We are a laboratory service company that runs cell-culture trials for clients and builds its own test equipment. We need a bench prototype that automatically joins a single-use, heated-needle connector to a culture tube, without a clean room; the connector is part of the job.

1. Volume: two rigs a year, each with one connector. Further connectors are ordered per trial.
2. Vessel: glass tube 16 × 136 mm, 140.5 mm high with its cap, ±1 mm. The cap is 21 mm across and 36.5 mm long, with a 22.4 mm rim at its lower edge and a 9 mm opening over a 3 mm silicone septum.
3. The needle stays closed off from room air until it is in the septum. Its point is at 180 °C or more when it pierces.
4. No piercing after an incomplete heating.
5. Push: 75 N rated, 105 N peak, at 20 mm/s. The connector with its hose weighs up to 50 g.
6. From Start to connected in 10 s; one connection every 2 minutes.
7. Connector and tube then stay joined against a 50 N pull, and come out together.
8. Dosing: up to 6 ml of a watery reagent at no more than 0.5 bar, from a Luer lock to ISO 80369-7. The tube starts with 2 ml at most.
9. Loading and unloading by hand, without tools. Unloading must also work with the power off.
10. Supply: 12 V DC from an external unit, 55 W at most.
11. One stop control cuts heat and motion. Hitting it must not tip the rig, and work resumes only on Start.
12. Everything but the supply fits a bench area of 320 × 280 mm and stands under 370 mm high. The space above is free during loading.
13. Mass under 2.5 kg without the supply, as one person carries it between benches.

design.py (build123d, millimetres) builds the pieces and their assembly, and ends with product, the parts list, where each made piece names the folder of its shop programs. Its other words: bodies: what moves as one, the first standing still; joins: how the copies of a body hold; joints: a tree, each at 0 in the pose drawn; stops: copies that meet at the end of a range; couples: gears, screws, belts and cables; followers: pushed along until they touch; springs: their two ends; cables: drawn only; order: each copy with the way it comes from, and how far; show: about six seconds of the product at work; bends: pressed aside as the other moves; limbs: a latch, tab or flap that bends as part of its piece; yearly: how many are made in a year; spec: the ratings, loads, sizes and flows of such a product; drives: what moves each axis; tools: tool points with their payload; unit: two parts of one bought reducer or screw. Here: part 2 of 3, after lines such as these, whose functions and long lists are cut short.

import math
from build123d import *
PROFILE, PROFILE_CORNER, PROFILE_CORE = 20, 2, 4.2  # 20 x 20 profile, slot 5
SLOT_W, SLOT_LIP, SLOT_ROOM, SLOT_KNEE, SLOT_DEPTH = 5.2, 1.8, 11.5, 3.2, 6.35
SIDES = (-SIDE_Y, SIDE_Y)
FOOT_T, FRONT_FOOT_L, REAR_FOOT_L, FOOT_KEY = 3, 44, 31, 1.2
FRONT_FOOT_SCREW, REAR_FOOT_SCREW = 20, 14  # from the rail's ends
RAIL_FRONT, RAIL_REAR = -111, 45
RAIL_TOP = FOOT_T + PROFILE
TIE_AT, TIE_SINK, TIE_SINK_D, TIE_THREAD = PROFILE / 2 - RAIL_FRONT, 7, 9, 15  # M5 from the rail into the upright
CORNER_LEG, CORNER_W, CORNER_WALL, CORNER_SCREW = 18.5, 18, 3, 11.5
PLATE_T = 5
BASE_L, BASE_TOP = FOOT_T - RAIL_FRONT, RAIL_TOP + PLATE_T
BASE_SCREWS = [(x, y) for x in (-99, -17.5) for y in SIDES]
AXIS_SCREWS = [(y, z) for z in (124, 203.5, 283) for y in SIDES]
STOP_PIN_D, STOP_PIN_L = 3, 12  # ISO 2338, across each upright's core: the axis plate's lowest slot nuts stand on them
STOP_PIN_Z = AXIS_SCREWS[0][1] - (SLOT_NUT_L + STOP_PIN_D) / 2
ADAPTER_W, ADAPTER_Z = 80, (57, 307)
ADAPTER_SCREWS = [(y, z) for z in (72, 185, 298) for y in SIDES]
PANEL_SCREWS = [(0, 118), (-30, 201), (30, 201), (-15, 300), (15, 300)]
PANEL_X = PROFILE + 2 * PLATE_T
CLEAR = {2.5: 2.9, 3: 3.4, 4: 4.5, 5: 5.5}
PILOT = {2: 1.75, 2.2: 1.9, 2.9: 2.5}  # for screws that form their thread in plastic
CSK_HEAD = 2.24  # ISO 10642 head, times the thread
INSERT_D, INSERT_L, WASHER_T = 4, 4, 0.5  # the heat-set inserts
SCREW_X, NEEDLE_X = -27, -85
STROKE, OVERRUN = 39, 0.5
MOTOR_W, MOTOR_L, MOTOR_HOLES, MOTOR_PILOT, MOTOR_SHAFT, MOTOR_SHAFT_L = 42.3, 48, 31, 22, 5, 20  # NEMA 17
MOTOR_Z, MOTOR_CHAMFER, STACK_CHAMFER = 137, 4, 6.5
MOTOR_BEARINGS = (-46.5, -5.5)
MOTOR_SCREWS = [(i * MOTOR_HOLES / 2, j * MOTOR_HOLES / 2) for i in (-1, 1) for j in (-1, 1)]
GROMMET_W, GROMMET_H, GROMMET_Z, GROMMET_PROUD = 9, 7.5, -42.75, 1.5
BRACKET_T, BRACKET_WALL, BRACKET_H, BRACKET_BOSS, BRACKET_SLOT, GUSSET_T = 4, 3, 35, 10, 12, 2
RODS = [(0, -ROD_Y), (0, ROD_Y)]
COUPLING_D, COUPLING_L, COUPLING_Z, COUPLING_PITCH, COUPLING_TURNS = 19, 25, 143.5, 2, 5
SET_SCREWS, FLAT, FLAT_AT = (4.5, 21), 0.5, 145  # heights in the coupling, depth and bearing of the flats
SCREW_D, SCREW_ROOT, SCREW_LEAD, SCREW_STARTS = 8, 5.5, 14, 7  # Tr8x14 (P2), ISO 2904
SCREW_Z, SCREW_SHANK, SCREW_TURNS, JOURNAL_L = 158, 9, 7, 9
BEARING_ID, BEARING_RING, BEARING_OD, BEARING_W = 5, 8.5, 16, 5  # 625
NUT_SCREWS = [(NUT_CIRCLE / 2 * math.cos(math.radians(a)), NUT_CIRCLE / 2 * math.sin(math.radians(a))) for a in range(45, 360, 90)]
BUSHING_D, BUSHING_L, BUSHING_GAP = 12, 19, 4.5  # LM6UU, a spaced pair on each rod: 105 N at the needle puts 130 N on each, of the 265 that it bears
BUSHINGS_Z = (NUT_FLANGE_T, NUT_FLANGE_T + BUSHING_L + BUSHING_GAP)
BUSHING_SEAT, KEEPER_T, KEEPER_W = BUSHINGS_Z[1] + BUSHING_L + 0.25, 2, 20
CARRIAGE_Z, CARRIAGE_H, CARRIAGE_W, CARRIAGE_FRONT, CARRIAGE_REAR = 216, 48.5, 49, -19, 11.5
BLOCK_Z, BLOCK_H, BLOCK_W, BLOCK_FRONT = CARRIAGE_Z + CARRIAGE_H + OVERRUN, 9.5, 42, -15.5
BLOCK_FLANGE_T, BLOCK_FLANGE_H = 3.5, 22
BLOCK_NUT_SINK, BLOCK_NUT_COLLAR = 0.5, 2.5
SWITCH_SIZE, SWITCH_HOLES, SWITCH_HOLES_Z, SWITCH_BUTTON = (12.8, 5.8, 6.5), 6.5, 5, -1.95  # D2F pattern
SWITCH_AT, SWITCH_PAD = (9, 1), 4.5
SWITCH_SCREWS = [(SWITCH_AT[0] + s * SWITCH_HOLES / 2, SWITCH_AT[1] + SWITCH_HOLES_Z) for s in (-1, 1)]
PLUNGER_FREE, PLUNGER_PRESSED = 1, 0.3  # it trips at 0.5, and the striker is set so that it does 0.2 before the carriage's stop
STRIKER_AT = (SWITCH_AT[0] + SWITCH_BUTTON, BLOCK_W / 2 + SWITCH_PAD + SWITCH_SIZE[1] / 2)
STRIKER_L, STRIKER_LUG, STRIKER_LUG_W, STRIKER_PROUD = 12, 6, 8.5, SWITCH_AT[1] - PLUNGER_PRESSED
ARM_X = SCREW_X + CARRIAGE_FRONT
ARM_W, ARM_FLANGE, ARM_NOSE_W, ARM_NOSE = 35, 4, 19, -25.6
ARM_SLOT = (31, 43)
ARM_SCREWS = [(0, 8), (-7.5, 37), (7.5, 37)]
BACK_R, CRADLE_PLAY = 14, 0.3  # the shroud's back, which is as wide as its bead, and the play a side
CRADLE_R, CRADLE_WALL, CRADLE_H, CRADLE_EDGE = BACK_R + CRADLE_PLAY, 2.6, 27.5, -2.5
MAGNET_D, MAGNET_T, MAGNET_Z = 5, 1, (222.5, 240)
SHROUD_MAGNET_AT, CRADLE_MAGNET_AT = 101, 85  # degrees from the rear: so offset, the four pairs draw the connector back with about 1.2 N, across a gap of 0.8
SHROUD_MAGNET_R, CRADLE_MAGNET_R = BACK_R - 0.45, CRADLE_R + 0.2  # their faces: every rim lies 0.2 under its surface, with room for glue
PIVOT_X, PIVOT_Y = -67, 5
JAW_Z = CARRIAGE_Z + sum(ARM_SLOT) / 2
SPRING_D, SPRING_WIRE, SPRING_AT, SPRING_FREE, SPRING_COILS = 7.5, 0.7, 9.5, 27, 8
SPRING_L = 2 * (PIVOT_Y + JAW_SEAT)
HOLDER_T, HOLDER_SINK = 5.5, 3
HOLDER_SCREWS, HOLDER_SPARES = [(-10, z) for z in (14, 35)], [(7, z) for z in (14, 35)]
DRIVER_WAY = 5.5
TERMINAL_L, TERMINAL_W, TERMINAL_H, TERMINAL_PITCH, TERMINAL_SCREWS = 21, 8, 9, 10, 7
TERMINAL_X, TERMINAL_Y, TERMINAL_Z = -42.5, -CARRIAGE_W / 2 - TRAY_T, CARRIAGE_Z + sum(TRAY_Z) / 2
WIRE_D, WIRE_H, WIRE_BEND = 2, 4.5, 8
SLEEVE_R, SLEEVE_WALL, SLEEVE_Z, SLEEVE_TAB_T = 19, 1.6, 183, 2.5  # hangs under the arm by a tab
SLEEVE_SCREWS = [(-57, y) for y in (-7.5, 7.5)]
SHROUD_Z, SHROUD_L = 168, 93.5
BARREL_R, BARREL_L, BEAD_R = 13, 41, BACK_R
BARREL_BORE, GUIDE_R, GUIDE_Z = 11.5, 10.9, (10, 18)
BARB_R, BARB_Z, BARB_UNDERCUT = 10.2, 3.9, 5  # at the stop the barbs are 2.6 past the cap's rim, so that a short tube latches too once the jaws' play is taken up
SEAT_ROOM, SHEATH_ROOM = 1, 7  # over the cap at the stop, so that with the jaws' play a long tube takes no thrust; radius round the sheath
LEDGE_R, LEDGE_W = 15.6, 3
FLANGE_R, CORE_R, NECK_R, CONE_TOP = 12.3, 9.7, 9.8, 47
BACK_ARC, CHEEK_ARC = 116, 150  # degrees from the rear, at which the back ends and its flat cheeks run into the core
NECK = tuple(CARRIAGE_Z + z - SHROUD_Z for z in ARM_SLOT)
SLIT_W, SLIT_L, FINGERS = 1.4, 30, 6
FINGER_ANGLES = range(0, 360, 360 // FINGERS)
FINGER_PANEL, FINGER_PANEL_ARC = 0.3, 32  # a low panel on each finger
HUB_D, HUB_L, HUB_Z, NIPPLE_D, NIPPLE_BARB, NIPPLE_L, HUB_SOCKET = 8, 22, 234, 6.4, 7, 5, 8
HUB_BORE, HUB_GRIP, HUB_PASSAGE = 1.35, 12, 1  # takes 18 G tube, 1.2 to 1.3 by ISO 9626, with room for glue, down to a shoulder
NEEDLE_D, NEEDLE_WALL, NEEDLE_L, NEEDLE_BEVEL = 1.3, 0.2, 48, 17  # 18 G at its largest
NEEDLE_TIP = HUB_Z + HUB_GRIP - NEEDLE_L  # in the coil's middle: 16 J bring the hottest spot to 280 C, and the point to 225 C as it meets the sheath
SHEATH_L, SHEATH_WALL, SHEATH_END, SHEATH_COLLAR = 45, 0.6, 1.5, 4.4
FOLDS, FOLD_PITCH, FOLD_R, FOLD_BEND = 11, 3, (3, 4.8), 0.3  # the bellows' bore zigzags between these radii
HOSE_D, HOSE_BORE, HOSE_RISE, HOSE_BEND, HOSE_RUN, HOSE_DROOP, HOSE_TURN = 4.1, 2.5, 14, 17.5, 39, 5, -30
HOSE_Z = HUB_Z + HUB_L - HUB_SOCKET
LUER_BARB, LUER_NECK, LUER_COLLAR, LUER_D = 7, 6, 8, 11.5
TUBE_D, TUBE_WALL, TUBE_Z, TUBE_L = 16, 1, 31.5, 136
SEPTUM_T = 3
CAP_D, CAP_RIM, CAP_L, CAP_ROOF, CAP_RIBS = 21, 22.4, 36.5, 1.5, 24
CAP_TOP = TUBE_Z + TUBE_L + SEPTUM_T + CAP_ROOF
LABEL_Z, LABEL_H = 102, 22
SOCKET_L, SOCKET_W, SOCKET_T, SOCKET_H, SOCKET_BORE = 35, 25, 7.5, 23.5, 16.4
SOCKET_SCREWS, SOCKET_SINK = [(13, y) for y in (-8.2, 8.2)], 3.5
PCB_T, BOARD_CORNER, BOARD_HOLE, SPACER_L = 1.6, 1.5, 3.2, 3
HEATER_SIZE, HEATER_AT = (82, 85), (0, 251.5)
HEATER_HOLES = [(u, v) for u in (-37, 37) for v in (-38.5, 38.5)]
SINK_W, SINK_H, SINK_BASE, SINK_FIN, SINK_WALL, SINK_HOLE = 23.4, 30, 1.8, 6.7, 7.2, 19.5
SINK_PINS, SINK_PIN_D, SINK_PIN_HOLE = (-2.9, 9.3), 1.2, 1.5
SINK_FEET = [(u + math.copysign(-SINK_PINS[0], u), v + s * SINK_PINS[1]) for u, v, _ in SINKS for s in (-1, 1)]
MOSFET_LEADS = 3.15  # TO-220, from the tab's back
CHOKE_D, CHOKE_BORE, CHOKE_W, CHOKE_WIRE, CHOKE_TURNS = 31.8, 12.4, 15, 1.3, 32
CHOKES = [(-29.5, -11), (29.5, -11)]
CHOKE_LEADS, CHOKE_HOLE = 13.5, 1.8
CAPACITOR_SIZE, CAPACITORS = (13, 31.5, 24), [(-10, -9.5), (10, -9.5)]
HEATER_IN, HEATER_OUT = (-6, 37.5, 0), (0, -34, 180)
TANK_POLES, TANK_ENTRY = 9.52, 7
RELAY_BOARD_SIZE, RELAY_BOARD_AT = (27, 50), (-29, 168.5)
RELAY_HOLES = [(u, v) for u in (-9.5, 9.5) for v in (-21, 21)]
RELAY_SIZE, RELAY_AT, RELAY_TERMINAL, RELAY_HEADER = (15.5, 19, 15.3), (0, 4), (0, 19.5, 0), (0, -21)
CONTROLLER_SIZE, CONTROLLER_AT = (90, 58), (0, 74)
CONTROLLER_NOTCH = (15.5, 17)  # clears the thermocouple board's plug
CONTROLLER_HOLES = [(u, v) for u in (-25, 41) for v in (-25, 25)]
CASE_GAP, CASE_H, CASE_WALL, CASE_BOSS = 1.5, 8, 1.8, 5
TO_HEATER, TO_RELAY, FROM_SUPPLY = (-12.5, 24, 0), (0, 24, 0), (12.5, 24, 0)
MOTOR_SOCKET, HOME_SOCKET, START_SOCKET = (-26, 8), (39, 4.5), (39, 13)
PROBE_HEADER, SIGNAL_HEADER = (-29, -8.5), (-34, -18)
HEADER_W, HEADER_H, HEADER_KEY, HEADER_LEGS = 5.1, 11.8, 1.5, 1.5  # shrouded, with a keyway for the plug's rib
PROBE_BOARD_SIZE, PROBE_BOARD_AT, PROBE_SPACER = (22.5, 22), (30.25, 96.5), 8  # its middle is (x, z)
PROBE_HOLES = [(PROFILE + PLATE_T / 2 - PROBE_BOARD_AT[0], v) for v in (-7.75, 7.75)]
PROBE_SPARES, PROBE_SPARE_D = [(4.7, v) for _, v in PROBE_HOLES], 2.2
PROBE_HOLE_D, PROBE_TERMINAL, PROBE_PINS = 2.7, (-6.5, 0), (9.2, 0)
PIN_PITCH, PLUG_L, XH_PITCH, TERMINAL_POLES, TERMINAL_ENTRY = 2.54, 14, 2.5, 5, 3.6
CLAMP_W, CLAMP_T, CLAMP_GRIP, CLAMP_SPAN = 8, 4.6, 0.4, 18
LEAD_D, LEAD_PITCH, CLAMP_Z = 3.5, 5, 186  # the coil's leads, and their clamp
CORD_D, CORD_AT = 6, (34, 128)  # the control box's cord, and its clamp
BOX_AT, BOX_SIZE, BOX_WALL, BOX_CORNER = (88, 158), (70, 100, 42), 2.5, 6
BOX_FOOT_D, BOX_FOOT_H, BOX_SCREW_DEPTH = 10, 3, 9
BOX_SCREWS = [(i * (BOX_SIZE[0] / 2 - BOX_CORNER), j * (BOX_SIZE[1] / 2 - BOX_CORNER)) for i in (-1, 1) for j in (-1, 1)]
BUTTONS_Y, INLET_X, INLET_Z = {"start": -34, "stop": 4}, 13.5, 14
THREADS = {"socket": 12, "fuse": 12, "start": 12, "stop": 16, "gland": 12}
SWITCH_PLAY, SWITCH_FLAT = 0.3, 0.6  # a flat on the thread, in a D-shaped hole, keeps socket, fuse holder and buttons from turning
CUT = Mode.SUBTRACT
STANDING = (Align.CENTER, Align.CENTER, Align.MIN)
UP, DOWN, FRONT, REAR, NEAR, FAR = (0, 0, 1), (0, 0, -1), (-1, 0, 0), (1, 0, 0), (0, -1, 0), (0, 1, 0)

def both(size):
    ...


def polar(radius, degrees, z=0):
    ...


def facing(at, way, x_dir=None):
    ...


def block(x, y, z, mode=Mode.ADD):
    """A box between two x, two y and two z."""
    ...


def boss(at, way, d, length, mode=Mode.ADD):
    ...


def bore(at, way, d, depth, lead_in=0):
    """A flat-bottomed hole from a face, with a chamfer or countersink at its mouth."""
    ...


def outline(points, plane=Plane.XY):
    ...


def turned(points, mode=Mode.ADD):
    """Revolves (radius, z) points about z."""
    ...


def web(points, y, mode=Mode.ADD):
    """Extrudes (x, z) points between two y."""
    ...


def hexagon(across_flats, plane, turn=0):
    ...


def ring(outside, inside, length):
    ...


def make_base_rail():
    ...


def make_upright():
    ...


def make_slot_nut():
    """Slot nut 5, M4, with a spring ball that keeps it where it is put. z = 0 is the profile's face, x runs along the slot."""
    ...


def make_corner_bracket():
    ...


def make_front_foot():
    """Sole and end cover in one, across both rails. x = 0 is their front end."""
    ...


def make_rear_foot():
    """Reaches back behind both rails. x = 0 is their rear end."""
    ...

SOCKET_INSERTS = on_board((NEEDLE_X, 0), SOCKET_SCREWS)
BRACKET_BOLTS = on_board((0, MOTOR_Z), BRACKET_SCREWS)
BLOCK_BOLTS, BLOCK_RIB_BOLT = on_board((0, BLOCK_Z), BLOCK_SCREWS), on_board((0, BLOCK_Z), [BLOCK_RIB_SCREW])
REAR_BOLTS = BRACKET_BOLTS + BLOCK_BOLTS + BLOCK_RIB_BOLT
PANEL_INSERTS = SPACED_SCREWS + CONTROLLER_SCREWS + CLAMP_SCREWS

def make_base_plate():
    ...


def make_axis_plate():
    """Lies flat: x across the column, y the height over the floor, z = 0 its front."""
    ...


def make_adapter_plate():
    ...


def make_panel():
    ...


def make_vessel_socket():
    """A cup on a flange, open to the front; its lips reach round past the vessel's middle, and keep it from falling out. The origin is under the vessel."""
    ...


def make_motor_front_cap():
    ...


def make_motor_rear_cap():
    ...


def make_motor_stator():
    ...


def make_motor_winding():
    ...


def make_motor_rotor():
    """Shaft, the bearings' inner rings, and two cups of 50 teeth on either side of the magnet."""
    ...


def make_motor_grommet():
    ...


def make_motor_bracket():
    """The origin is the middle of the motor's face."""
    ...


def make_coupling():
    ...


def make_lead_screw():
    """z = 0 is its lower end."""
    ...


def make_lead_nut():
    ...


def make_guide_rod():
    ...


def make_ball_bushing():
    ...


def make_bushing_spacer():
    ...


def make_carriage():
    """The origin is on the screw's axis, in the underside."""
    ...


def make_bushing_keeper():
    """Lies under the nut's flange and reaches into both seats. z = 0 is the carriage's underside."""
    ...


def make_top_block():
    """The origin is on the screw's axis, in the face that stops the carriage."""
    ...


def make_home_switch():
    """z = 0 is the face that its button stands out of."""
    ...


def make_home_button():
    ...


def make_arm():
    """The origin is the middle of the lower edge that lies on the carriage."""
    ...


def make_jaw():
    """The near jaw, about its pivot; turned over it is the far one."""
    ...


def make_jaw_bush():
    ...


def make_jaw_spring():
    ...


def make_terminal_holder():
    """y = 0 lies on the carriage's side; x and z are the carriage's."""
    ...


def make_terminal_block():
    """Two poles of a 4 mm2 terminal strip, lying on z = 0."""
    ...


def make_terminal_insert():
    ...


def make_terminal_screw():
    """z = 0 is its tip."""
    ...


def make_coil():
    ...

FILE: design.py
def make_coil_sleeve():
    """Keeps rings off the coil's outside. z = 0 is its lower edge; the coil's ends leave through a pocket that opens toward their terminal."""
    height, pocket = CARRIAGE_Z - SLEEVE_Z, Plane.XY.rotated((0, 0, -30))
    left, right, near = -6.5, 20, -28
    with BuildPart() as part:
        boss((0, 0, 0), UP, 2 * (SLEEVE_R + SLEEVE_WALL), height)
        extrude(outline([(left - SLEEVE_WALL, near - SLEEVE_WALL), (right, near - SLEEVE_WALL), (right, -18), (left - SLEEVE_WALL, -18)], pocket), height)
        block((15, 32.5), both(22), (height - SLEEVE_TAB_T, height))
        bore((0, 0, 0), UP, 2 * SLEEVE_R, height)
        extrude(outline([(left, near), (right + 5, near), (right + 5, -14.5), (left, -14.5)], pocket), height, mode=CUT)
        for x, y in SLEEVE_SCREWS:
            bore((x - NEEDLE_X, y, height - SLEEVE_TAB_T), UP, 3.2, SLEEVE_TAB_T)
        y, z = AXIS_SCREWS[2]
        bore((-25, y, z - SLEEVE_Z), REAR, DRIVER_WAY, 25)  # way for the driver to the axis plate's screw
    return part.part


# ================================================================ connector and vessel
SEAT = CAP_TOP + STROKE + SEAT_ROOM - SHROUD_Z  # the shoulder over the cap


def make_shroud():
    """z = 0 is its mouth."""
    hub_top, collar, rib_at = HUB_Z + HUB_L - SHROUD_Z, HUB_Z + NIPPLE_L + 0.5 - SHROUD_Z, 130
    cheek = [(p.X, p.Y) for p in (polar(CORE_R - 0.2, CHEEK_ARC), polar(BACK_R, BACK_ARC), polar(2 * BACK_R, CHEEK_ARC))]
    with BuildPart() as part:
        turned([(0, BARREL_L), (BARREL_R, BARREL_L), (BACK_R, CONE_TOP - 1.5), (BACK_R, NECK[0] - 2), (BACK_R - 1.2, NECK[0]), (0, NECK[0])])
        extrude(outline(cheek + [(x, -y) for x, y in reversed(cheek)]), SHROUD_L, mode=CUT)
        turned([(0, 0), (BEAD_R - 0.4, 0), (BEAD_R, 0.5), (BEAD_R, 2.2), (BEAD_R - 0.5, 3), (BEAD_R, 3.8), (BEAD_R, 5.2), (BARREL_R, 7), (BARREL_R, BARREL_L),
                (CORE_R, CONE_TOP), (CORE_R, NECK[0]), (NECK_R, NECK[0]), (NECK_R, NECK[1]), (FLANGE_R, NECK[1]), (FLANGE_R, SHROUD_L - 0.4), (FLANGE_R - 0.4, SHROUD_L), (0, SHROUD_L)])
        web([(-FLANGE_R - 0.4, 58), (0, 58), (0, NECK[1]), (0.4 - FLANGE_R, NECK[1]), (0.4 - FLANGE_R, NECK[0]), (-FLANGE_R - 0.4, NECK[0] - 1)], both(3))
        rib = [(0, SLIT_L + 1), (BARREL_R - 0.1, SLIT_L + 1), (BARREL_R + 0.5, SLIT_L + 2), (BARREL_R + 0.5, BARREL_L), (CORE_R + 0.5, CONE_TOP), (CORE_R + 0.5, NECK[0] - 1), (0, NECK[0] - 1)]
        for a in (rib_at, 180, -rib_at):
            extrude(outline(rib, Plane.XZ.rotated((0, 0, a))), 0.8, both=True)
        for a in (rib_at, -rib_at):
            extrude(outline([(0, 51.5), (FLANGE_R + 0.3, 51.5), (FLANGE_R + 0.3, 73), (0, 74)], Plane.XZ.rotated((0, 0, a))), 1, both=True)
        # on the way in, a ledge on the far side lands on the cradle when the neck stands between the jaws
        ledge = CARRIAGE_Z + CRADLE_H - SHROUD_Z
        extrude(outline([(0, ledge), (LEDGE_R, ledge), (LEDGE_R, ledge + 2), (FLANGE_R, NECK[0] - 0.5), (0, NECK[0] - 0.5)], Plane.YZ), LEDGE_W / 2, both=True)
        # the cap's seat, the room for the sheath, the hub's bore, and on each finger a barb and a pad that centres the cap
        turned([(0, 0), (BARREL_BORE + 0.4, 0), (BARREL_BORE, 0.4), (BARREL_BORE, SLIT_L + 1), (GUIDE_R, SLIT_L + 3), (GUIDE_R, SEAT - 5.5), (BARB_R, SEAT - 4), (BARB_R, SEAT - 0.7),
                (BARB_R - 0.7, SEAT), (SHEATH_ROOM, SEAT), (SHEATH_ROOM, collar), (HUB_D / 2 + 0.1, collar + 3), (HUB_D / 2 + 0.1, hub_top), (HOSE_D / 2 + 0.25, hub_top),
                (HOSE_D / 2 + 0.25, SHROUD_L), (0, SHROUD_L)], CUT)
        root = BARREL_BORE + 0.5
        barb = [(BARREL_BORE, 0.6), (root, 0.8), (root, BARB_Z - (root - BARB_R) * math.tan(math.radians(BARB_UNDERCUT))), (BARB_R, BARB_Z), (BARB_R, BARB_Z - 0.5)]
        pad = [(BARREL_BORE, GUIDE_Z[0]), (root, sum(GUIDE_Z) / 2), (BARREL_BORE, GUIDE_Z[1]), (GUIDE_R, GUIDE_Z[1] - 2), (GUIDE_R, GUIDE_Z[0] + 2)]
        panel = [(BARREL_R - 0.3, GUIDE_Z[0]), (BARREL_R + FINGER_PANEL, GUIDE_Z[0]), (BARREL_R + FINGER_PANEL, sum(GUIDE_Z) / 2), (BARREL_R - 0.3, GUIDE_Z[1] + 2)]
        for a in FINGER_ANGLES:
            for section, arc in ((barb, 20), (pad, 20), (panel, FINGER_PANEL_ARC)):
                revolve(outline(section, Plane.XZ.rotated((0, 0, a - arc / 2))), Axis.Z, arc)
        with PolarLocations(BARREL_R, FINGERS, 180 / FINGERS):
            Box(6, SLIT_W, SLIT_L, align=STANDING, mode=CUT)
        for a in (-SHROUD_MAGNET_AT, SHROUD_MAGNET_AT):
            for z in MAGNET_Z:
                bore(polar(SHROUD_MAGNET_R - MAGNET_T, a, z - SHROUD_Z), polar(1, a), MAGNET_D + 0.2, 2)
    return part.part


HUB_PROFILE = [(NIPPLE_D / 2 - 0.2, 0), (NIPPLE_BARB / 2, 2), (NIPPLE_BARB / 2, 2.5), (NIPPLE_D / 2, 2.5), (NIPPLE_D / 2, NIPPLE_L), (HUB_D / 2 - 0.2, NIPPLE_L),
               (HUB_D / 2, NIPPLE_L + 0.2), (HUB_D / 2, HUB_L - 0.4), (HUB_D / 2 - 0.4, HUB_L)]
HUB_SOCKET_D = HOSE_D + 0.1


def make_needle_hub():
    """z = 0 is the end of the nipple that carries the sheath."""
    with BuildPart() as part:
        turned([(0, 0), *HUB_PROFILE, (0, HUB_L)])
        floor = HUB_L - HUB_SOCKET
        turned([(0, floor - 0.3 * HUB_SOCKET_D), (HUB_SOCKET_D / 2, floor), (HUB_SOCKET_D / 2, HUB_L), (0, HUB_L)], CUT)
        turned([(0, 0), (HUB_BORE / 2, 0), (HUB_BORE / 2, HUB_GRIP), (0, HUB_GRIP + 0.3 * HUB_BORE)], CUT)
        Hole(HUB_PASSAGE / 2)
    return part.part


def make_needle():
    """Lies along x, its point at the origin and the bevel up."""
    run = NEEDLE_D / math.tan(math.radians(NEEDLE_BEVEL))
    with BuildPart() as part:
        boss((0, 0, 0), REAR, NEEDLE_D, NEEDLE_L)
        bore((0, 0, 0), REAR, NEEDLE_D - 2 * NEEDLE_WALL, NEEDLE_L)
        web([(-run / 2, -NEEDLE_D), (1.5 * run, NEEDLE_D), (-run / 2, NEEDLE_D)], both(2 * NEEDLE_D), CUT)
    return part.part


def make_sheath():
    """A closed bellows, 2 or more clear of the hot needle, with a nose that enters the cap and is pierced. z = 0 is its open end."""
    collar, grip, nose = NIPPLE_L + 1, (NIPPLE_D - 0.08) / 2, FOLD_R[0] - 0.6  # the stroke gathers it by 15.5, which takes about 1.4 N, and as much again for the air in it
    across = SHEATH_WALL * math.hypot(1, 2 * (FOLD_R[1] - FOLD_R[0]) / FOLD_PITCH)
    folds = [(FOLD_R[k % 2], -collar - k * FOLD_PITCH / 2) for k in range(1, 2 * FOLDS)]
    last = -collar - FOLDS * FOLD_PITCH
    inside = [(0, 0), (grip, 0), (grip, -collar), *folds, (FOLD_R[0], last), (nose, SHEATH_END - SHEATH_L), (0, SHEATH_END - SHEATH_L)]
    outside = [(0, 0), (SHEATH_COLLAR, 0), (SHEATH_COLLAR, -collar), *[(r + across, z) for r, z in folds], (FOLD_R[0] + across, last), (nose + across, 0.8 - SHEATH_L),
               (nose + across - 0.8, -SHEATH_L), (0, -SHEATH_L)]
    with BuildPart() as part:
        for points, bends, mode in ((outside, (FOLD_BEND, FOLD_BEND + SHEATH_WALL), Mode.ADD), (inside, (FOLD_BEND + SHEATH_WALL, FOLD_BEND), CUT)):
            with BuildSketch(Plane.XZ) as section:
                add(outline(points))
                corners = section.vertices().filter_by_position(Axis.Y, last + 1, -collar - 1).sort_by(Axis.X)
                fillet(corners[:FOLDS - 1], bends[0])
                fillet(corners[FOLDS - 1:], bends[1])
            revolve(axis=Axis.Z, mode=mode)
    return part.part


def hose_path():
    with BuildLine(Plane.XZ) as path:
        Line((0, 0), (0, HOSE_RISE))
        bend = CenterArc((HOSE_BEND, HOSE_RISE), HOSE_BEND, 180, -90 - HOSE_DROOP)
        Line(bend @ 1, bend @ 1 + (bend % 1) * HOSE_RUN)
    return path.wire()


def make_hose():
    with BuildPart() as part:
        with BuildSketch():
            Circle(HOSE_D / 2)
            Circle(HOSE_BORE / 2, mode=CUT)
        sweep(path=hose_path())
    return part.part


def make_luer_fitting():
    """Male Luer lock, ISO 80369-7, with a hose barb. z = 0 is the hose's end."""
    collar, end = LUER_NECK, LUER_NECK + LUER_COLLAR
    with BuildPart() as part:
        turned([(0.8, -LUER_BARB), (HOSE_BORE / 2 - 0.15, -LUER_BARB), (HOSE_BORE / 2 + 0.3, -3), (HOSE_BORE / 2 + 0.04, -3), (HOSE_BORE / 2 + 0.04, 0), (2.2, 0), (2.5, collar),
                (LUER_D / 2 - 0.6, collar), (LUER_D / 2, collar + 0.6), (LUER_D / 2, end), (4, end), (4, collar + 1.5), (2.24, collar + 1.5), (2, end + 1.5), (0.8, end + 1.5)])
    return part.part


def make_luer_cap():
    """Female Luer cap. z = 0 is its mouth."""
    with BuildPart() as part:
        turned([(2.21, 0), (3.9, 0), (3.9, 1), (3, 1.5), (3, 9), (LUER_D / 2, 9), (LUER_D / 2, 11.2), (LUER_D / 2 - 0.4, 11.6), (0, 11.6), (0, 8), (1.97, 8)])
    return part.part


def make_culture_tube():
    with BuildPart() as part:
        for r, mode in ((TUBE_D / 2, Mode.ADD), (TUBE_D / 2 - TUBE_WALL, CUT)):
            with Locations((0, 0, TUBE_D / 2)):
                Sphere(r, mode=mode)
            boss((0, 0, TUBE_D / 2), UP, 2 * r, TUBE_L - TUBE_D / 2, mode)
    return part.part


def make_tube_cap():
    """z = 0 is the underside of its rim."""
    r, rim = CAP_D / 2, 3.3
    with BuildPart() as part:
        turned([(0, 0), (CAP_RIM / 2 - 0.3, 0), (CAP_RIM / 2, 0.3), (CAP_RIM / 2, rim - 0.6), (r - 0.6, rim + 0.4), (r - 0.6, CAP_L - 0.6), (r - 1.2, CAP_L), (0, CAP_L)])
        with PolarLocations(r - 0.9, CAP_RIBS):
            with Locations((0, 0, 1)):
                Cylinder(0.9, 29, align=STANDING)
        # skirt, thread and the opening over the septum
        bore((0, 0, 0), UP, TUBE_D + 1, CAP_L - 16)
        bore((0, 0, 0), UP, TUBE_D, CAP_L - CAP_ROOF)
        Hole(4.5)
    return part.part


def make_septum():
    with BuildPart() as part:
        Cylinder(TUBE_D / 2 - 0.1, SEPTUM_T, align=STANDING)
    return part.part


def make_label():
    with BuildPart() as part:
        r = TUBE_D / 2 + 0.02
        revolve(outline([(r, 0), (r + 0.2, 0), (r + 0.2, LABEL_H), (r, LABEL_H)], Plane.XZ), Axis.Z, 250)
    return part.part


# ================================================================ electronics
def bare_board(size, holes, notch=None):
    """holes: places by diameter. notch: what is cut from the upper left corner."""
    with BuildPart() as part:
        with BuildSketch() as plan:
            Rectangle(*size)
            if notch:
                with Locations((-size[0] / 2, size[1] / 2)):
                    Rectangle(*notch, align=(Align.MIN, Align.MAX), mode=CUT)
            fillet(plan.vertices(), BOARD_CORNER)
            for d, places in holes.items():
                with Locations(*places):
                    Circle(d / 2, mode=CUT)
        extrude(amount=PCB_T)
    return part.part


def make_heater_board():
    return bare_board(HEATER_SIZE, {BOARD_HOLE: HEATER_HOLES, SINK_PIN_HOLE: SINK_FEET, CHOKE_HOLE: [(u + lead, v) for u, v in CHOKES for lead in both(CHOKE_LEADS)]})


def make_relay_board():
    return bare_board(RELAY_BOARD_SIZE, {BOARD_HOLE: RELAY_HOLES})


def make_controller_board():
    return bare_board(CONTROLLER_SIZE, {BOARD_HOLE: CONTROLLER_HOLES}, CONTROLLER_NOTCH)


def make_thermocouple_board():
    return bare_board(PROBE_BOARD_SIZE, {PROBE_HOLE_D: PROBE_HOLES, PROBE_SPARE_D: PROBE_SPARES})


def make_controller_holder():
    """A tray on two long strips. z = 0 lies on the panel."""
    size = [s + 2 * (CASE_WALL + 0.7) for s in CONTROLLER_SIZE]
    with BuildPart() as part:
        block(both(size[0]), both(size[1]), (CASE_GAP, CASE_H))
        block(both(size[0] - 2 * CASE_WALL), both(size[1] - 2 * CASE_WALL), (CASE_GAP, CASE_H), CUT)
        for _, v in CONTROLLER_HOLES[:2]:
            block(both(size[0] - 2 * CASE_WALL + 1), (v - 4.7, v + 4.7), (0, CASE_GAP + 0.9))
        for u, v in CONTROLLER_HOLES:
            boss((u, v, 0), UP, 7, CASE_BOSS)
            bore((u, v, 0), UP, CLEAR[3], CASE_BOSS)
        # one corner is lower, to clear the thermocouple board's header, and has a floor in place of its rim
        corner, step = (-size[0] / 2, 12.5 - size[0] / 2), CASE_BOSS - 0.5
        block(corner, (size[1] / 2 - 18, size[1] / 2), (step, CASE_H), CUT)
        block((corner[0], corner[1] - 4), (size[1] / 2 - 28, size[1] / 2), (CASE_GAP, step))
    return part.part


BOX_PLACES = {"socket": facing((INLET_X, BOX_SIZE[1] / 2, INLET_Z), FAR, UP), "fuse": facing((-INLET_X, BOX_SIZE[1] / 2, INLET_Z), FAR, UP),
              "gland": facing((-INLET_X, -BOX_SIZE[1] / 2, INLET_Z), NEAR, UP), **{name: facing((0, y, BOX_SIZE[2]), UP, REAR) for name, y in BUTTONS_Y.items()}}


def make_control_box():
    """Open below; z = 0 lies on its floor."""
    width, length, height = BOX_SIZE
    with BuildPart() as part:
        with BuildSketch():
            RectangleRounded(width, length, BOX_CORNER)
        extrude(amount=height)
        chamfer(part.edges().group_by(Axis.Z)[-1], 1)
        with BuildSketch():
            Rectangle(width - 2 * BOX_WALL, length - 2 * BOX_WALL)
            with Locations(*[(math.copysign(width / 2, x), math.copysign(length / 2, y)) for x, y in BOX_SCREWS]):
                RectangleRounded(2 * BOX_CORNER + 7, 2 * BOX_CORNER + 7, 3.5, mode=CUT)
        extrude(amount=height - BOX_WALL, mode=CUT)
        for x, y in BOX_SCREWS:
            bore((x, y, 0), UP, PILOT[2.9], BOX_SCREW_DEPTH)
        for name, place in BOX_PLACES.items():
            hole = THREADS[name] + SWITCH_PLAY
            with BuildSketch(Plane(place)):
                Circle(hole / 2)
                if name != "gland":
                    with Locations((SWITCH_FLAT - hole / 2, 0)):
                        Rectangle(hole, hole, align=(Align.MAX, Align.CENTER), mode=CUT)
            extrude(amount=-BOX_WALL, mode=CUT)
    return part.part


def make_box_floor():
    with BuildPart() as part:
        with BuildSketch():
            RectangleRounded(*BOX_SIZE[:2], BOX_CORNER)
        extrude(amount=BOX_WALL)
        with Locations(*BOX_SCREWS):
            Hole(1.6)
    return part.part


def cable_clamp(d, places):
    """A bridge that presses cables on to the panel, so that a pull doesn't reach their terminals."""
    with BuildPart() as part:
        block(both(CLAMP_SPAN + CLAMP_W), both(CLAMP_W), (0, CLAMP_T))
        block(both(CLAMP_SPAN - 6), both(CLAMP_W), (0, d + 2.5))
        for x in places:
            block((x - d / 2, x + d / 2), both(CLAMP_W), (0, d / 2 - CLAMP_GRIP), CUT)
            bore((x, -CLAMP_W / 2, d / 2 - CLAMP_GRIP), FAR, d, CLAMP_W)
        for x in both(CLAMP_SPAN):
            bore((x, 0, 0), UP, CLEAR[3], CLAMP_T)
    return part.part


def make_lead_clamp():
    return cable_clamp(LEAD_D, both(LEAD_PITCH))


def make_cord_clamp():
    return cable_clamp(CORD_D, [0])


def make_heat_sink():
    """TO-220 heat sink. x = 0 is the face that the transistor lies on."""
    with BuildPart() as part:
        block((-SINK_BASE, 0), both(SINK_W), (0, SINK_H))
        for s in (-1, 1):
            block((-SINK_BASE - SINK_FIN, SINK_WALL), (s * (SINK_W / 2 - 0.8), s * SINK_W / 2), (0, SINK_H))
            for y in (2.7, 7.3):
                block((-SINK_BASE - SINK_FIN, 0), (s * (y - 0.35), s * (y + 0.35)), (0, SINK_H))
            block((-SINK_BASE - 1.8, 0), (s * 7.3, s * SINK_W / 2), (0, SINK_H))
            bore((SINK_PINS[0], s * SINK_PINS[1], 5), UP, 2.2, SINK_H)
            boss((SINK_PINS[0], s * SINK_PINS[1], 0), DOWN, SINK_PIN_D, PCB_T + 1)  # solder pin
        bore((0, 0, SINK_HOLE), FRONT, 3, SINK_BASE)  # M3
    return part.part


def make_mosfet():
    """TO-220, its tab on x = 0."""
    with BuildPart() as part:
        block((0, 1.3), both(10), (SINK_HOLE - 12.7, SINK_HOLE + 2.8))
        block((0, 4.5), both(10), (SINK_HOLE - 12.7, SINK_HOLE - 3.6))
        for y in (-PIN_PITCH, 0, PIN_PITCH):
            block((MOSFET_LEADS - 0.25, MOSFET_LEADS + 0.25), (y - 0.4, y + 0.4), (0, SINK_HOLE - 12.7))
            with Locations((MOSFET_LEADS, y, 0)):
                Cone(0.95, 0.5, 0.8, align=STANDING)  # solder
        bore((0, 0, SINK_HOLE), REAR, 3.6, 1.3)
    return part.part


def make_choke():
    """A wound toroid that stands on z = 0, its axis along x."""
    outer, inner, w = CHOKE_D / 2 - CHOKE_WIRE / 2, CHOKE_BORE / 2 + CHOKE_WIRE / 2, CHOKE_W - CHOKE_WIRE
    with BuildSketch(Plane.XY) as loop:
        with Locations((0, (outer + inner) / 2)):
            RectangleRounded(w, outer - inner, 2.5)
    path = loop.wire()
    with BuildPart() as turn:
        with BuildSketch(Plane(path @ 0, z_dir=path % 0)):
            Circle(CHOKE_WIRE / 2)
        sweep(path=path)
    with BuildPart() as part:
        with BuildSketch(Plane.XY.offset(CHOKE_D / 2)):
            with Locations((0, (outer + inner) / 2)):
                RectangleRounded(w - 0.4, outer - inner - 0.4, 2.3)
        revolve(axis=Axis((0, 0, CHOKE_D / 2), REAR))
        add([Location((0, 0, CHOKE_D / 2), ((k + 0.5) * 360 / CHOKE_TURNS, 0, 0)) * turn.part for k in range(CHOKE_TURNS)])
        block(both(CHOKE_W), both(6), (0, 1.6))  # base and leads
        for x in both(CHOKE_LEADS):
            boss((x, 0, 0), DOWN, CHOKE_WIRE, PCB_T + 1)
    return part.part


def cased(size, corner):
    with BuildPart() as part:
        Box(*size, align=STANDING)
        fillet(part.edges().filter_by(Axis.Z) + part.edges().group_by(Axis.Z)[-1], corner)
    return part.part

def make_film_capacitor():
    return cased(CAPACITOR_SIZE, 1)


def make_relay():
    return cased(RELAY_SIZE, 0.4)


def screw_terminal(pitch, depth, height, entry, ahead=0):
    """Two poles along x; the wires come from +y. ahead: from the pins to the body's middle."""
    with BuildPart() as part:
        side = [(-depth / 2, 0), (depth / 2, 0), (depth / 2, 0.62 * height), (depth / 4, height), (-depth / 4 - 0.5, height), (-depth / 2, 0.75 * height)]
        extrude(outline([(y + ahead, z) for y, z in side], Plane.YZ), pitch + 0.2, both=True)
        for x in both(pitch):
            bore((x, ahead + depth / 2, entry), NEAR, 0.6 * pitch, depth / 2)
            bore((x, ahead - 0.25, height), DOWN, 0.7 * pitch, 1.5)
            block((x - 0.25, x + 0.25), [ahead - 0.25 + y for y in both(pitch / 2)], (height - 2.1, height), CUT)
    return part.part


def make_tank_terminal():
    return screw_terminal(TANK_POLES, 12.5, 21.5, TANK_ENTRY, 1.75)


def make_board_terminal():
    return screw_terminal(TERMINAL_POLES, 7.8, 10, TERMINAL_ENTRY)


def make_probe_terminal():
    return screw_terminal(3.5, 7.4, 9, 2.8)


def poles(count, pitch):
    return [(k - (count - 1) / 2) * pitch for k in range(count)]


ANGLED = Location((0, -HEADER_LEGS, HEADER_W / 2), (0, 0, 180)) * Rot(-90, 0, 0)  # an angled header's shroud lies on the board, its mouth to -y and its keyway up


def pin_header(count, angled=False):
    """Its keyway is on the -y side."""
    with BuildPart() as shroud:
        block(both((count + 1) * PIN_PITCH), both(HEADER_W), (0, HEADER_H))
        block(both((count - 2) * PIN_PITCH + 2), (-HEADER_W / 2 - HEADER_KEY, 0), (0, HEADER_H))
        block(both(count * PIN_PITCH + 0.3), both(2.8), (PIN_PITCH, HEADER_H), CUT)
        block(both((count - 2) * PIN_PITCH + 0.3), (-HEADER_W / 2 - 0.5, 0), (PIN_PITCH, HEADER_H), CUT)
        for x in poles(count, PIN_PITCH):
            block((x - 0.32, x + 0.32), both(0.64), (0, PIN_PITCH + 6))
    if not angled:
        return shroud.part
    with BuildPart() as part:
        add(ANGLED * shroud.part)
        for x in poles(count, PIN_PITCH):
            block((x - 0.32, x + 0.32), (-HEADER_LEGS, 0.32), [HEADER_W / 2 + z for z in both(0.64)])
            block((x - 0.32, x + 0.32), both(0.64), (0, HEADER_W / 2))
    return part.part


def jumper_plug(count):
    with BuildPart() as part:
        block(both(count * PIN_PITCH), both(2.5), (0, PLUG_L))
        block(both((count - 2) * PIN_PITCH), (-HEADER_W / 2 - 0.3, 0), (0, HEADER_H - PIN_PITCH))  # key
        for x in poles(count, PIN_PITCH):
            block((x - 0.32, x + 0.32), both(0.6), (0, 7), CUT)
            block((x - 0.9, x + 0.9), both(1.8), (PLUG_L - 6.5, PLUG_L), CUT)
    return part.part


def xh_socket(count):
    width = (count + 1) * XH_PITCH
    with BuildPart() as part:
        block(both(width), (-3.4, 2.35), (0, 7))
        block(both(width - 1.7), (-2.55, 1.5), (2, 7), CUT)
        block(both(1.5), (1.5, 2.35), (3, 7), CUT)
    return part.part


def xh_plug(count):
    width = (count + 1) * XH_PITCH
    with BuildPart() as part:
        block(both(width - 1.66), (-2.55, 1.5), (2, 9.8))
        block(both(1.2), (1.5, 2.2), (3.2, 9.8))  # key
        for x in poles(count, XH_PITCH):
            block((x - 0.9, x + 0.9), both(1.8), (7.8, 9.8), CUT)
    return part.part


def module_board(size, rows):
    """A small board on two rows of pins along y."""
    block(both(size[0]), both(size[1]), (PIN_PITCH, PIN_PITCH + PCB_T))
    for x in both(rows[0]):
        block((x - 1.25, x + 1.25), both(rows[1] * PIN_PITCH), (0, PIN_PITCH))
    return PIN_PITCH + PCB_T


def make_microcontroller():
    with BuildPart() as part:
        top = module_board((17.8, 43.2), (6 * PIN_PITCH, 15))
        with Locations(Location((0, -3, top), (0, 0, 45))):
            Box(7, 7, 1, align=STANDING)
        block(both(7.6), (-23, -14), (top, top + 4))
        block(both(6.8), (-23, -17), (top + 0.5, top + 3.5), CUT)
        block(both(4), (5, 8), (top, top + 2))
    return part.part


def make_stepper_driver():
    with BuildPart() as part:
        top = module_board((15.2, 20.4), (5 * PIN_PITCH, 8))
        block(both(9), (-3, 6), (top, top + 2))
        for x in poles(5, 2):
            block((x - 0.5, x + 0.5), (-3, 6), (top, top + 6))
        boss((2, -7, top), UP, 3, 1.5)
    return part.part


def panel_part(thread, front, depth, lugs=4):
    """A round part through a panel whose face is z = 0, with two solder lugs behind."""
    turned([(0, -depth), (thread / 2 - 1, -depth), (thread / 2 - 1, -8), (thread / 2, -8), (thread / 2, 0), *front])
    block((-thread, SWITCH_FLAT - thread / 2), both(thread), (-depth, 0), CUT)
    for x in both(5):
        block((x - 0.25, x + 0.25), both(2.8), (-depth - lugs, -depth))


def make_supply_socket():
    with BuildPart() as part:
        panel_part(THREADS["socket"], [(7, 0), (7, 1.5), (6.5, 2), (2.85, 2), (2.85, -8), (1.25, -8), (1.25, 0), (0, 0)], 14)
    return part.part


def make_fuse_holder():
    with BuildPart() as part:
        panel_part(THREADS["fuse"], [(7.5, 0), (7.5, 3), (5.5, 3), (5.5, 8.5), (5, 9), (0, 9)], 22)
        block(both(1), both(12), (7.5, 9), CUT)
    return part.part


def make_start_button():
    with BuildPart() as part:
        panel_part(THREADS["start"], [(7, 0), (7, 1), (6, 2), (4.2, 2), (4.2, 4), (3.7, 4.5), (0, 4.5)], 14)
    return part.part


def make_stop_button():
    with BuildPart() as part:
        panel_part(THREADS["stop"], [(10, 0), (10, 5), (6, 5), (6, 11), (12, 12), (12, 16), (10.5, 18), (6, 19.5), (0, 20)], 22)
    return part.part


def make_cable_gland():
    r = THREADS["gland"] / 2
    with BuildPart() as part:
        turned([(0, -8), (r, -8), (r, 5.5), (8, 5.5), (8, 16), (r, 20), (0, 20)])
        extrude(hexagon(15, Plane.XY), 3.5)
        Hole(CORD_D / 2 + 0.05)
    return part.part


# ================================================================ standard parts: z = 0 bears on the work
def shank(d, length):
    tip = 0.12 * d
    return [(0, -length), (d / 2 - tip, -length), (d / 2, tip - length)]


def hex_socket(key, top, depth):
    extrude(hexagon(key, Plane.XY.offset(top)), -depth, mode=CUT)


def cap_screw(d, length):
    head, key = {3: (5.5, 2.5), 5: (8.5, 4)}[d]
    with BuildPart() as part:
        turned([*shank(d, length), (d / 2, 0), (head / 2, 0), (head / 2, 0.9 * d), (head / 2 - 0.1 * d, d), (0, d)])
        hex_socket(key, d, 0.55 * d)
    return part.part


def countersunk_screw(d, length):
    head = CSK_HEAD * d
    with BuildPart() as part:
        turned([*shank(d, length), (d / 2, (d - head) / 2), (head / 2, 0), (0, 0)])
        hex_socket({3: 2, 4: 2.5}[d], 0, 0.44 * d)
    return part.part


def button_screw(d, length):
    with BuildPart() as part:
        turned([*shank(d, length), (d / 2, 0), (0.95 * d, 0), (0.95 * d, 0.08 * d), (0.86 * d, 0.22 * d), (0.65 * d, 0.43 * d), (0.39 * d, 0.55 * d), (0, 0.55 * d)])
        hex_socket(2.5, 0.55 * d, 0.33 * d)
    return part.part


def pan_screw(d, length, pointed=False):
    head, high = {2: (3.8, 1.65), 2.2: (4.2, 1.8), 2.5: (5, 2.1), 2.9: (5.5, 2.4), 3: (5.6, 2.4)}[d]
    tip = [(0, -length), (0.1 * d, -length), (d / 2, 0.8 * d - length)] if pointed else shank(d, length)
    with BuildPart() as part:
        turned([*tip, (d / 2, 0), (head / 2, 0), (head / 2, high), (0, high)])
        fillet(part.edges().filter_by(GeomType.CIRCLE).sort_by(Axis.Z)[-1], 0.5 * high)
        for turn in (0, 90):
            recess = [(-0.26 * head, high), (0.26 * head, high), (0.08 * head, 0.35 * high), (-0.08 * head, 0.35 * high)]
            extrude(outline(recess, Plane.XZ.rotated((0, 0, turn))), 0.1 * d, both=True, mode=CUT)
    return part.part


def set_screw(d, length):
    with BuildPart() as part:
        turned([*shank(d, length), (d / 2, 0), (0, 0)])
        hex_socket(d / 2, 0, 0.4 * length)
    return part.part


def nut(d, across_flats, high):
    flat, corner, bevel = across_flats / 2, 0.6 * across_flats, 0.07 * across_flats
    with BuildPart() as part:
        extrude(hexagon(across_flats, Plane.XY), high)
        turned([(d / 2, 0), (flat - 0.05, 0), (corner, bevel), (corner, high - bevel), (flat - 0.05, high), (d / 2, high)], Mode.INTERSECT)
    return part.part


def insert(d, length):
    with BuildPart() as part:
        turned([(d / 2, 0), (d / 2 + 0.5, 0), (d / 2 + 0.5, -length), (d / 2, -length)])
    return part.part


def dowel_pin(d, length):
    with BuildPart() as part:
        Cylinder(d / 2, length, align=STANDING)
        chamfer(part.edges().filter_by(GeomType.CIRCLE), 0.1 * d)
    return part.part


def make_box_foot():
    with BuildPart() as part:
        turned([(0, 0), (BOX_FOOT_D / 2, 0), (0.42 * BOX_FOOT_D, -BOX_FOOT_H), (0, -BOX_FOOT_H)])
    return part.part


def make_magnet():
    with BuildPart() as part:
        Cylinder(MAGNET_D / 2, MAGNET_T, align=STANDING)
        chamfer(part.edges().filter_by(GeomType.CIRCLE), 0.15)
    return part.part


# ================================================================ places
def on_rear(x, y=0, z=0):
    """Flat on the rear of the column: the piece's x runs across, its y up."""
    return facing((x, y, z), REAR, FAR)


def on_top(board, u, v, turn=0):
    return board * Location((u, v, PCB_T), (0, 0, turn))


MOTOR = Location((SCREW_X, 0, MOTOR_Z))
CARRIAGE = Location((SCREW_X, 0, CARRIAGE_Z))
BLOCK = Location((SCREW_X, 0, BLOCK_Z))
HOME = BLOCK * Location((SWITCH_AT[0], STRIKER_AT[1], SWITCH_AT[1]))
STRIKER = CARRIAGE * facing((*STRIKER_AT, CARRIAGE_H - STRIKER_LUG), DOWN, REAR)
TERMINAL = facing((TERMINAL_X, TERMINAL_Y, TERMINAL_Z), NEAR, REAR)
HOSE = Location((NEEDLE_X, 0, HOSE_Z), (0, 0, HOSE_TURN))
LUER = HOSE * facing(hose_path() @ 1, hose_path() % 1)
HEATER = on_rear(PANEL_X + SPACER_L, *HEATER_AT)
RELAY_BOARD = on_rear(PANEL_X + SPACER_L, *RELAY_BOARD_AT)
CONTROLLER = on_rear(PANEL_X + CASE_BOSS, *CONTROLLER_AT)
PROBE_Y = -ADAPTER_W / 2 - PROBE_SPACER
PROBE_BOARD = facing((PROBE_BOARD_AT[0], PROBE_Y, PROBE_BOARD_AT[1]), NEAR, REAR)
TANK_TERMINAL = on_top(HEATER, *HEATER_OUT)
BOARD_TERMINALS = [on_top(HEATER, *HEATER_IN), on_top(RELAY_BOARD, *RELAY_TERMINAL), *[on_top(CONTROLLER, *at) for at in (TO_HEATER, TO_RELAY, FROM_SUPPLY)]]
PROBE_HEADERS = [on_top(CONTROLLER, *PROBE_HEADER), PROBE_BOARD * facing((*PROBE_PINS, 0), DOWN, FAR)]
PROBE_PLUGS = [header * Pos(0, 0, PIN_PITCH) for header in PROBE_HEADERS]
SIGNAL_PLUGS = [header * Pos(0, 0, PIN_PITCH) for header in (on_top(CONTROLLER, *SIGNAL_HEADER), on_top(RELAY_BOARD, *RELAY_HEADER) * ANGLED)]
MOTOR_PLUG, SWITCH_PLUGS = on_top(CONTROLLER, *MOTOR_SOCKET), [on_top(CONTROLLER, *at) for at in (HOME_SOCKET, START_SOCKET)]
BOX = Location((*BOX_AT, BOX_FOOT_H + BOX_WALL))
PANEL_PARTS = {name: BOX * place for name, place in BOX_PLACES.items()}
FOOT_SCREWS = [(x, y) for x in (RAIL_FRONT + FRONT_FOOT_SCREW, RAIL_REAR - REAR_FOOT_SCREW) for y in SIDES]

if __name__ == "__main__":
    rail, upright, slot_nut, corner_bracket = make_base_rail(), make_upright(), make_slot_nut(), make_corner_bracket()
    rod, bushing, jaw, bush = make_guide_rod(), make_ball_bushing(), make_jaw(), make_jaw_bush()
    magnet, terminal_insert, terminal_screw = make_magnet(), make_terminal_insert(), make_terminal_screw()
    sink, mosfet, choke, capacitor, board_terminal = make_heat_sink(), make_mosfet(), make_choke(), make_film_capacitor(), make_board_terminal()
    plate_screw, axis_screw, foot_screw, arm_screw = countersunk_screw(4, 10), countersunk_screw(4, 12), countersunk_screw(4, 8), countersunk_screw(3, 8)
    tie_screw, motor_screw, holder_screw, corner_screw = cap_screw(5, 25), cap_screw(3, 8), cap_screw(3, 6), button_screw(4, 8)
    board_screw, controller_screw, sheet_screw = pan_screw(3, 8), pan_screw(3, 10), pan_screw(3, 6)
    stack_screw, probe_screw, grub = pan_screw(3, 40), pan_screw(2.5, 16), set_screw(4, 5)
    nut_screw, pivot_screw, switch_screw = pan_screw(2.9, 13, pointed=True), pan_screw(2.9, 25, pointed=True), pan_screw(2, 12, pointed=True)
    nut_m4, panel_nut, insert_m3, washer = nut(4, 7, 3.2), nut(12, 14, 2.5), insert(3, INSERT_L), ring(7, 3.2, WASHER_T)
    spacer, probe_spacer, outer_ring = ring(6, 3.2, SPACER_L), ring(4.5, 2.7, PROBE_SPACER), ring(BEARING_OD, BEARING_RING + 0.1, BEARING_W)
    header_5, plug_5, plug_3, socket_2, plug_2 = pin_header(5), jumper_plug(5), jumper_plug(3), xh_socket(2), xh_plug(2)
    stop_pin, bushing_spacer, box_foot, box_screw = dowel_pin(STOP_PIN_D, STOP_PIN_L), make_bushing_spacer(), make_box_foot(), pan_screw(2.9, 9.5, pointed=True)
    spindle = Location((SCREW_X, 0, 0), (0, 0, FLAT_AT))

    assembly = Compound(children=[
        *[Location((RAIL_FRONT, y, FOOT_T + PROFILE / 2)) * rail for y in SIDES],  # Base rail
        *[Location((PROFILE / 2, y, RAIL_TOP)) * upright for y in SIDES],  # Upright
        *[facing((PROFILE - SLOT_DEPTH, y, STOP_PIN_Z), FRONT) * stop_pin for y in SIDES],  # Stop pin
        *[facing((PROFILE / 2, y, FOOT_T + TIE_SINK), DOWN) * tie_screw for y in SIDES],  # Tie screw
        *[Location((PROFILE, y, RAIL_TOP)) * corner_bracket for y in SIDES],  # Corner bracket
        *[facing((PROFILE + CORNER_SCREW, y, RAIL_TOP + CORNER_WALL), UP) * corner_screw for y in SIDES],  # Corner screw
        *[facing((PROFILE + CORNER_WALL, y, RAIL_TOP + CORNER_SCREW), REAR) * corner_screw for y in SIDES],  # Corner screw
        Location((RAIL_FRONT, 0, 0)) * make_front_foot(),  # Front foot-1
        Location((RAIL_REAR, 0, 0)) * make_rear_foot(),  # Rear foot-1
        *[facing((x, y, 0), DOWN) * foot_screw for x, y in FOOT_SCREWS],  # Foot screw
        *[facing((PROFILE + CORNER_SCREW, y, RAIL_TOP), UP, REAR) * slot_nut for y in SIDES],  # Slot nut
        *[facing((PROFILE, y, RAIL_TOP + CORNER_SCREW), REAR, UP) * slot_nut for y in SIDES],  # Slot nut
        *[facing((x, y, FOOT_T), DOWN, REAR) * slot_nut for x, y in FOOT_SCREWS],  # Slot nut
        *[facing((x, y, RAIL_TOP), UP, REAR) * slot_nut for x, y in BASE_SCREWS],  # Slot nut
        *[facing((0, y, z), FRONT, UP) * slot_nut for y, z in AXIS_SCREWS],  # Slot nut
        *[facing((PROFILE, y, z), REAR, UP) * slot_nut for y, z in ADAPTER_SCREWS],  # Slot nut
        Location((0, 0, RAIL_TOP)) * make_base_plate(),  # Base plate-1
        on_rear(-PLATE_T) * make_axis_plate(),  # Axis plate-1
        on_rear(PROFILE) * make_adapter_plate(),  # Adapter plate-1
        on_rear(PROFILE + PLATE_T) * make_panel(),  # Panel-1
        *[facing((x, y, BASE_TOP), UP) * plate_screw for x, y in BASE_SCREWS],  # Plate screw
        *[facing((-PLATE_T, y, z), FRONT) * plate_screw for y, z in AXIS_SCREWS],  # Plate screw
        *[facing((PROFILE + PLATE_T, y, z), REAR) * plate_screw for y, z in ADAPTER_SCREWS],  # Plate screw
        *[facing((x, y, BASE_TOP), UP) * insert_m3 for x, y in SOCKET_INSERTS],  # Insert
        *[CARRIAGE * facing((CARRIAGE_FRONT, y, z), FRONT) * insert_m3 for y, z in ARM_SCREWS],  # Insert
        *[CARRIAGE * facing((x, -CARRIAGE_W / 2, z), NEAR) * insert_m3 for x, z in HOLDER_SCREWS],  # Insert
        *[place * insert_m3 for place in [STRIKER]],  # Insert
        *[facing((PROFILE + PLATE_T, y, z), REAR) * insert_m3 for y, z in PANEL_SCREWS],  # Insert
        *[facing((PANEL_X, y, z), REAR) * insert_m3 for y, z in PANEL_INSERTS],  # Insert
        Location((NEEDLE_X, 0, BASE_TOP)) * make_vessel_socket(),  # Vessel socket-1
        *[facing((x, y, BASE_TOP + SOCKET_T - SOCKET_SINK), UP) * motor_screw for x, y in SOCKET_INSERTS],  # Cap screw
        *[MOTOR * Pos(x, y, BRACKET_T + WASHER_T) * motor_screw for x, y in MOTOR_SCREWS],  # Cap screw
        *[MOTOR * Pos(x, y, BRACKET_T) * washer for x, y in MOTOR_SCREWS],  # Washer
        MOTOR * make_motor_stator(),  # Motor stator-1
        MOTOR * make_motor_front_cap(),  # Motor front cap-1
        MOTOR * make_motor_rear_cap(),  # Motor rear cap-1
        MOTOR * make_motor_winding(),  # Motor winding-1
        *[MOTOR * Pos(0, 0, z) * outer_ring for z in MOTOR_BEARINGS],  # Motor bearing
        *[MOTOR * facing((x, y, 3 - MOTOR_L), DOWN) * stack_screw for x, y in MOTOR_SCREWS],  # Motor stack screw
        MOTOR * Pos(0, -MOTOR_W / 2, GROMMET_Z) * make_motor_grommet(),  # Motor grommet-1
        spindle * Pos(0, 0, MOTOR_Z) * make_motor_rotor(),  # Motor rotor-1
        MOTOR * make_motor_bracket(),  # Motor bracket-1
        *[facing((-PLATE_T - BRACKET_WALL, y, z), FRONT, UP) * nut_m4 for y, z in BRACKET_BOLTS],  # Nut
        *[facing((BLOCK_NUT_SINK - PLATE_T - BLOCK_FLANGE_T, y, z), FRONT, UP) * nut_m4 for y, z in BLOCK_BOLTS],  # Nut
        spindle * Pos(0, 0, COUPLING_Z) * make_coupling(),  # Coupling-1
        *[spindle * facing((d / 2 - FLAT + 5, 0, COUPLING_Z + z), REAR) * grub for d, z in zip((MOTOR_SHAFT, SCREW_D), SET_SCREWS)],  # Set screw
        spindle * Pos(0, 0, SCREW_Z) * make_lead_screw(),  # Lead screw-1
        BLOCK * ring(BEARING_RING, BEARING_ID, BEARING_W),  # Bearing inner ring-1
        BLOCK * outer_ring,  # Bearing outer ring-1
        BLOCK * Pos(0, 0, BEARING_W) * nut(5, 8, 2.5),  # Spindle nut, thread lock-1
        *[MOTOR * Pos(x, y, 0) * rod for x, y in RODS],  # Guide rod
        BLOCK * make_top_block(),  # Top block-1
        *[facing((0, y, z), REAR) * axis_screw for y, z in REAR_BOLTS],  # Axis screw
        facing((-PLATE_T, *BLOCK_RIB_BOLT[0]), REAR) * insert(4, 6),  # Block insert-1
        HOME * make_home_switch(),  # Home switch-1
        HOME * Pos(SWITCH_BUTTON, 0, -PLUNGER_PRESSED - OVERRUN) * make_home_button(),  # Home button-1
        *[BLOCK * facing((x, STRIKER_AT[1] + SWITCH_SIZE[1] / 2, z), FAR) * switch_screw for x, z in SWITCH_SCREWS],  # Switch screw
        STRIKER * Pos(0, 0, STRIKER_L - STRIKER_LUG - STRIKER_PROUD) * cap_screw(3, STRIKER_L),  # Striker screw-1
        STRIKER * nut(3, 5.5, 2.4),  # Striker nut-1
        CARRIAGE * make_carriage(),  # Carriage-1
        *[CARRIAGE * Pos(x, y, z) * bushing for z in BUSHINGS_Z for x, y in RODS],  # Ball bushing
        *[CARRIAGE * Pos(x, y, BUSHINGS_Z[1] - BUSHING_GAP) * bushing_spacer for x, y in RODS],  # Bushing spacer
        CARRIAGE * make_lead_nut(),  # Lead nut-1
        CARRIAGE * make_bushing_keeper(),  # Bushing keeper-1
        *[CARRIAGE * facing((x, y, -KEEPER_T), DOWN) * nut_screw for x, y in NUT_SCREWS],  # Flange screw
        Location((ARM_X, 0, CARRIAGE_Z)) * make_arm(),  # Arm-1
        *[facing((ARM_X - ARM_FLANGE, y, CARRIAGE_Z + z), FRONT) * arm_screw for y, z in ARM_SCREWS],  # Arm screw
        Location((PIVOT_X, -PIVOT_Y, JAW_Z)) * jaw,  # Jaw-1
        Location((PIVOT_X, PIVOT_Y, JAW_Z), (180, 0, 0)) * jaw,  # Jaw-2
        *[Location((PIVOT_X, y, CARRIAGE_Z + ARM_SLOT[0])) * bush for y in (-PIVOT_Y, PIVOT_Y)],  # Jaw bush
        *[Location((PIVOT_X, y, CARRIAGE_Z + CARRIAGE_H)) * pivot_screw for y in (-PIVOT_Y, PIVOT_Y)],  # Pivot screw
        facing((PIVOT_X + SPRING_AT, -SPRING_L / 2, JAW_Z), FAR) * make_jaw_spring(),  # Jaw spring-1
        *[facing(polar(CRADLE_MAGNET_R, s * CRADLE_MAGNET_AT, z) + (NEEDLE_X, 0, 0), polar(1, s * CRADLE_MAGNET_AT)) * magnet for s in (-1, 1) for z in MAGNET_Z],  # Magnet
        *[facing(polar(SHROUD_MAGNET_R - MAGNET_T, s * SHROUD_MAGNET_AT, z) + (NEEDLE_X, 0, 0), polar(1, s * SHROUD_MAGNET_AT)) * magnet for s in (-1, 1) for z in MAGNET_Z],  # Magnet
        CARRIAGE * Pos(0, -CARRIAGE_W / 2, 0) * make_terminal_holder(),  # Terminal holder-1
        *[CARRIAGE * facing((x, HOLDER_SINK - HOLDER_T - CARRIAGE_W / 2, z), NEAR) * holder_screw for x, z in HOLDER_SCREWS],  # Holder screw
        TERMINAL * make_terminal_block(),  # Terminal block-1
        *[TERMINAL * Pos(0, y, 0) * terminal_insert for y in both(TERMINAL_PITCH)],  # Terminal insert
        *[TERMINAL * Location((x, y, WIRE_H + WIRE_D / 2), (0, 0, 35)) * terminal_screw for x in both(TERMINAL_SCREWS) for y in both(TERMINAL_PITCH)],  # Terminal screw
        TERMINAL * Pos(0, 0, TERMINAL_H) * pan_screw(2.2, 13, pointed=True),  # Strip screw-1
        Location((NEEDLE_X, 0, 0)) * make_coil(),  # Coil-1
        Location((NEEDLE_X, 0, SLEEVE_Z)) * make_coil_sleeve(),  # Coil sleeve-1
        *[facing((x, y, CARRIAGE_Z - SLEEVE_TAB_T), DOWN) * nut_screw for x, y in SLEEVE_SCREWS],  # Flange screw
        Location((NEEDLE_X, 0, SHROUD_Z)) * make_shroud(),  # Shroud-1
        Location((NEEDLE_X, 0, HUB_Z)) * make_needle_hub(),  # Needle hub-1
        facing((NEEDLE_X, 0, NEEDLE_TIP), FRONT, UP) * make_needle(),  # Needle-1
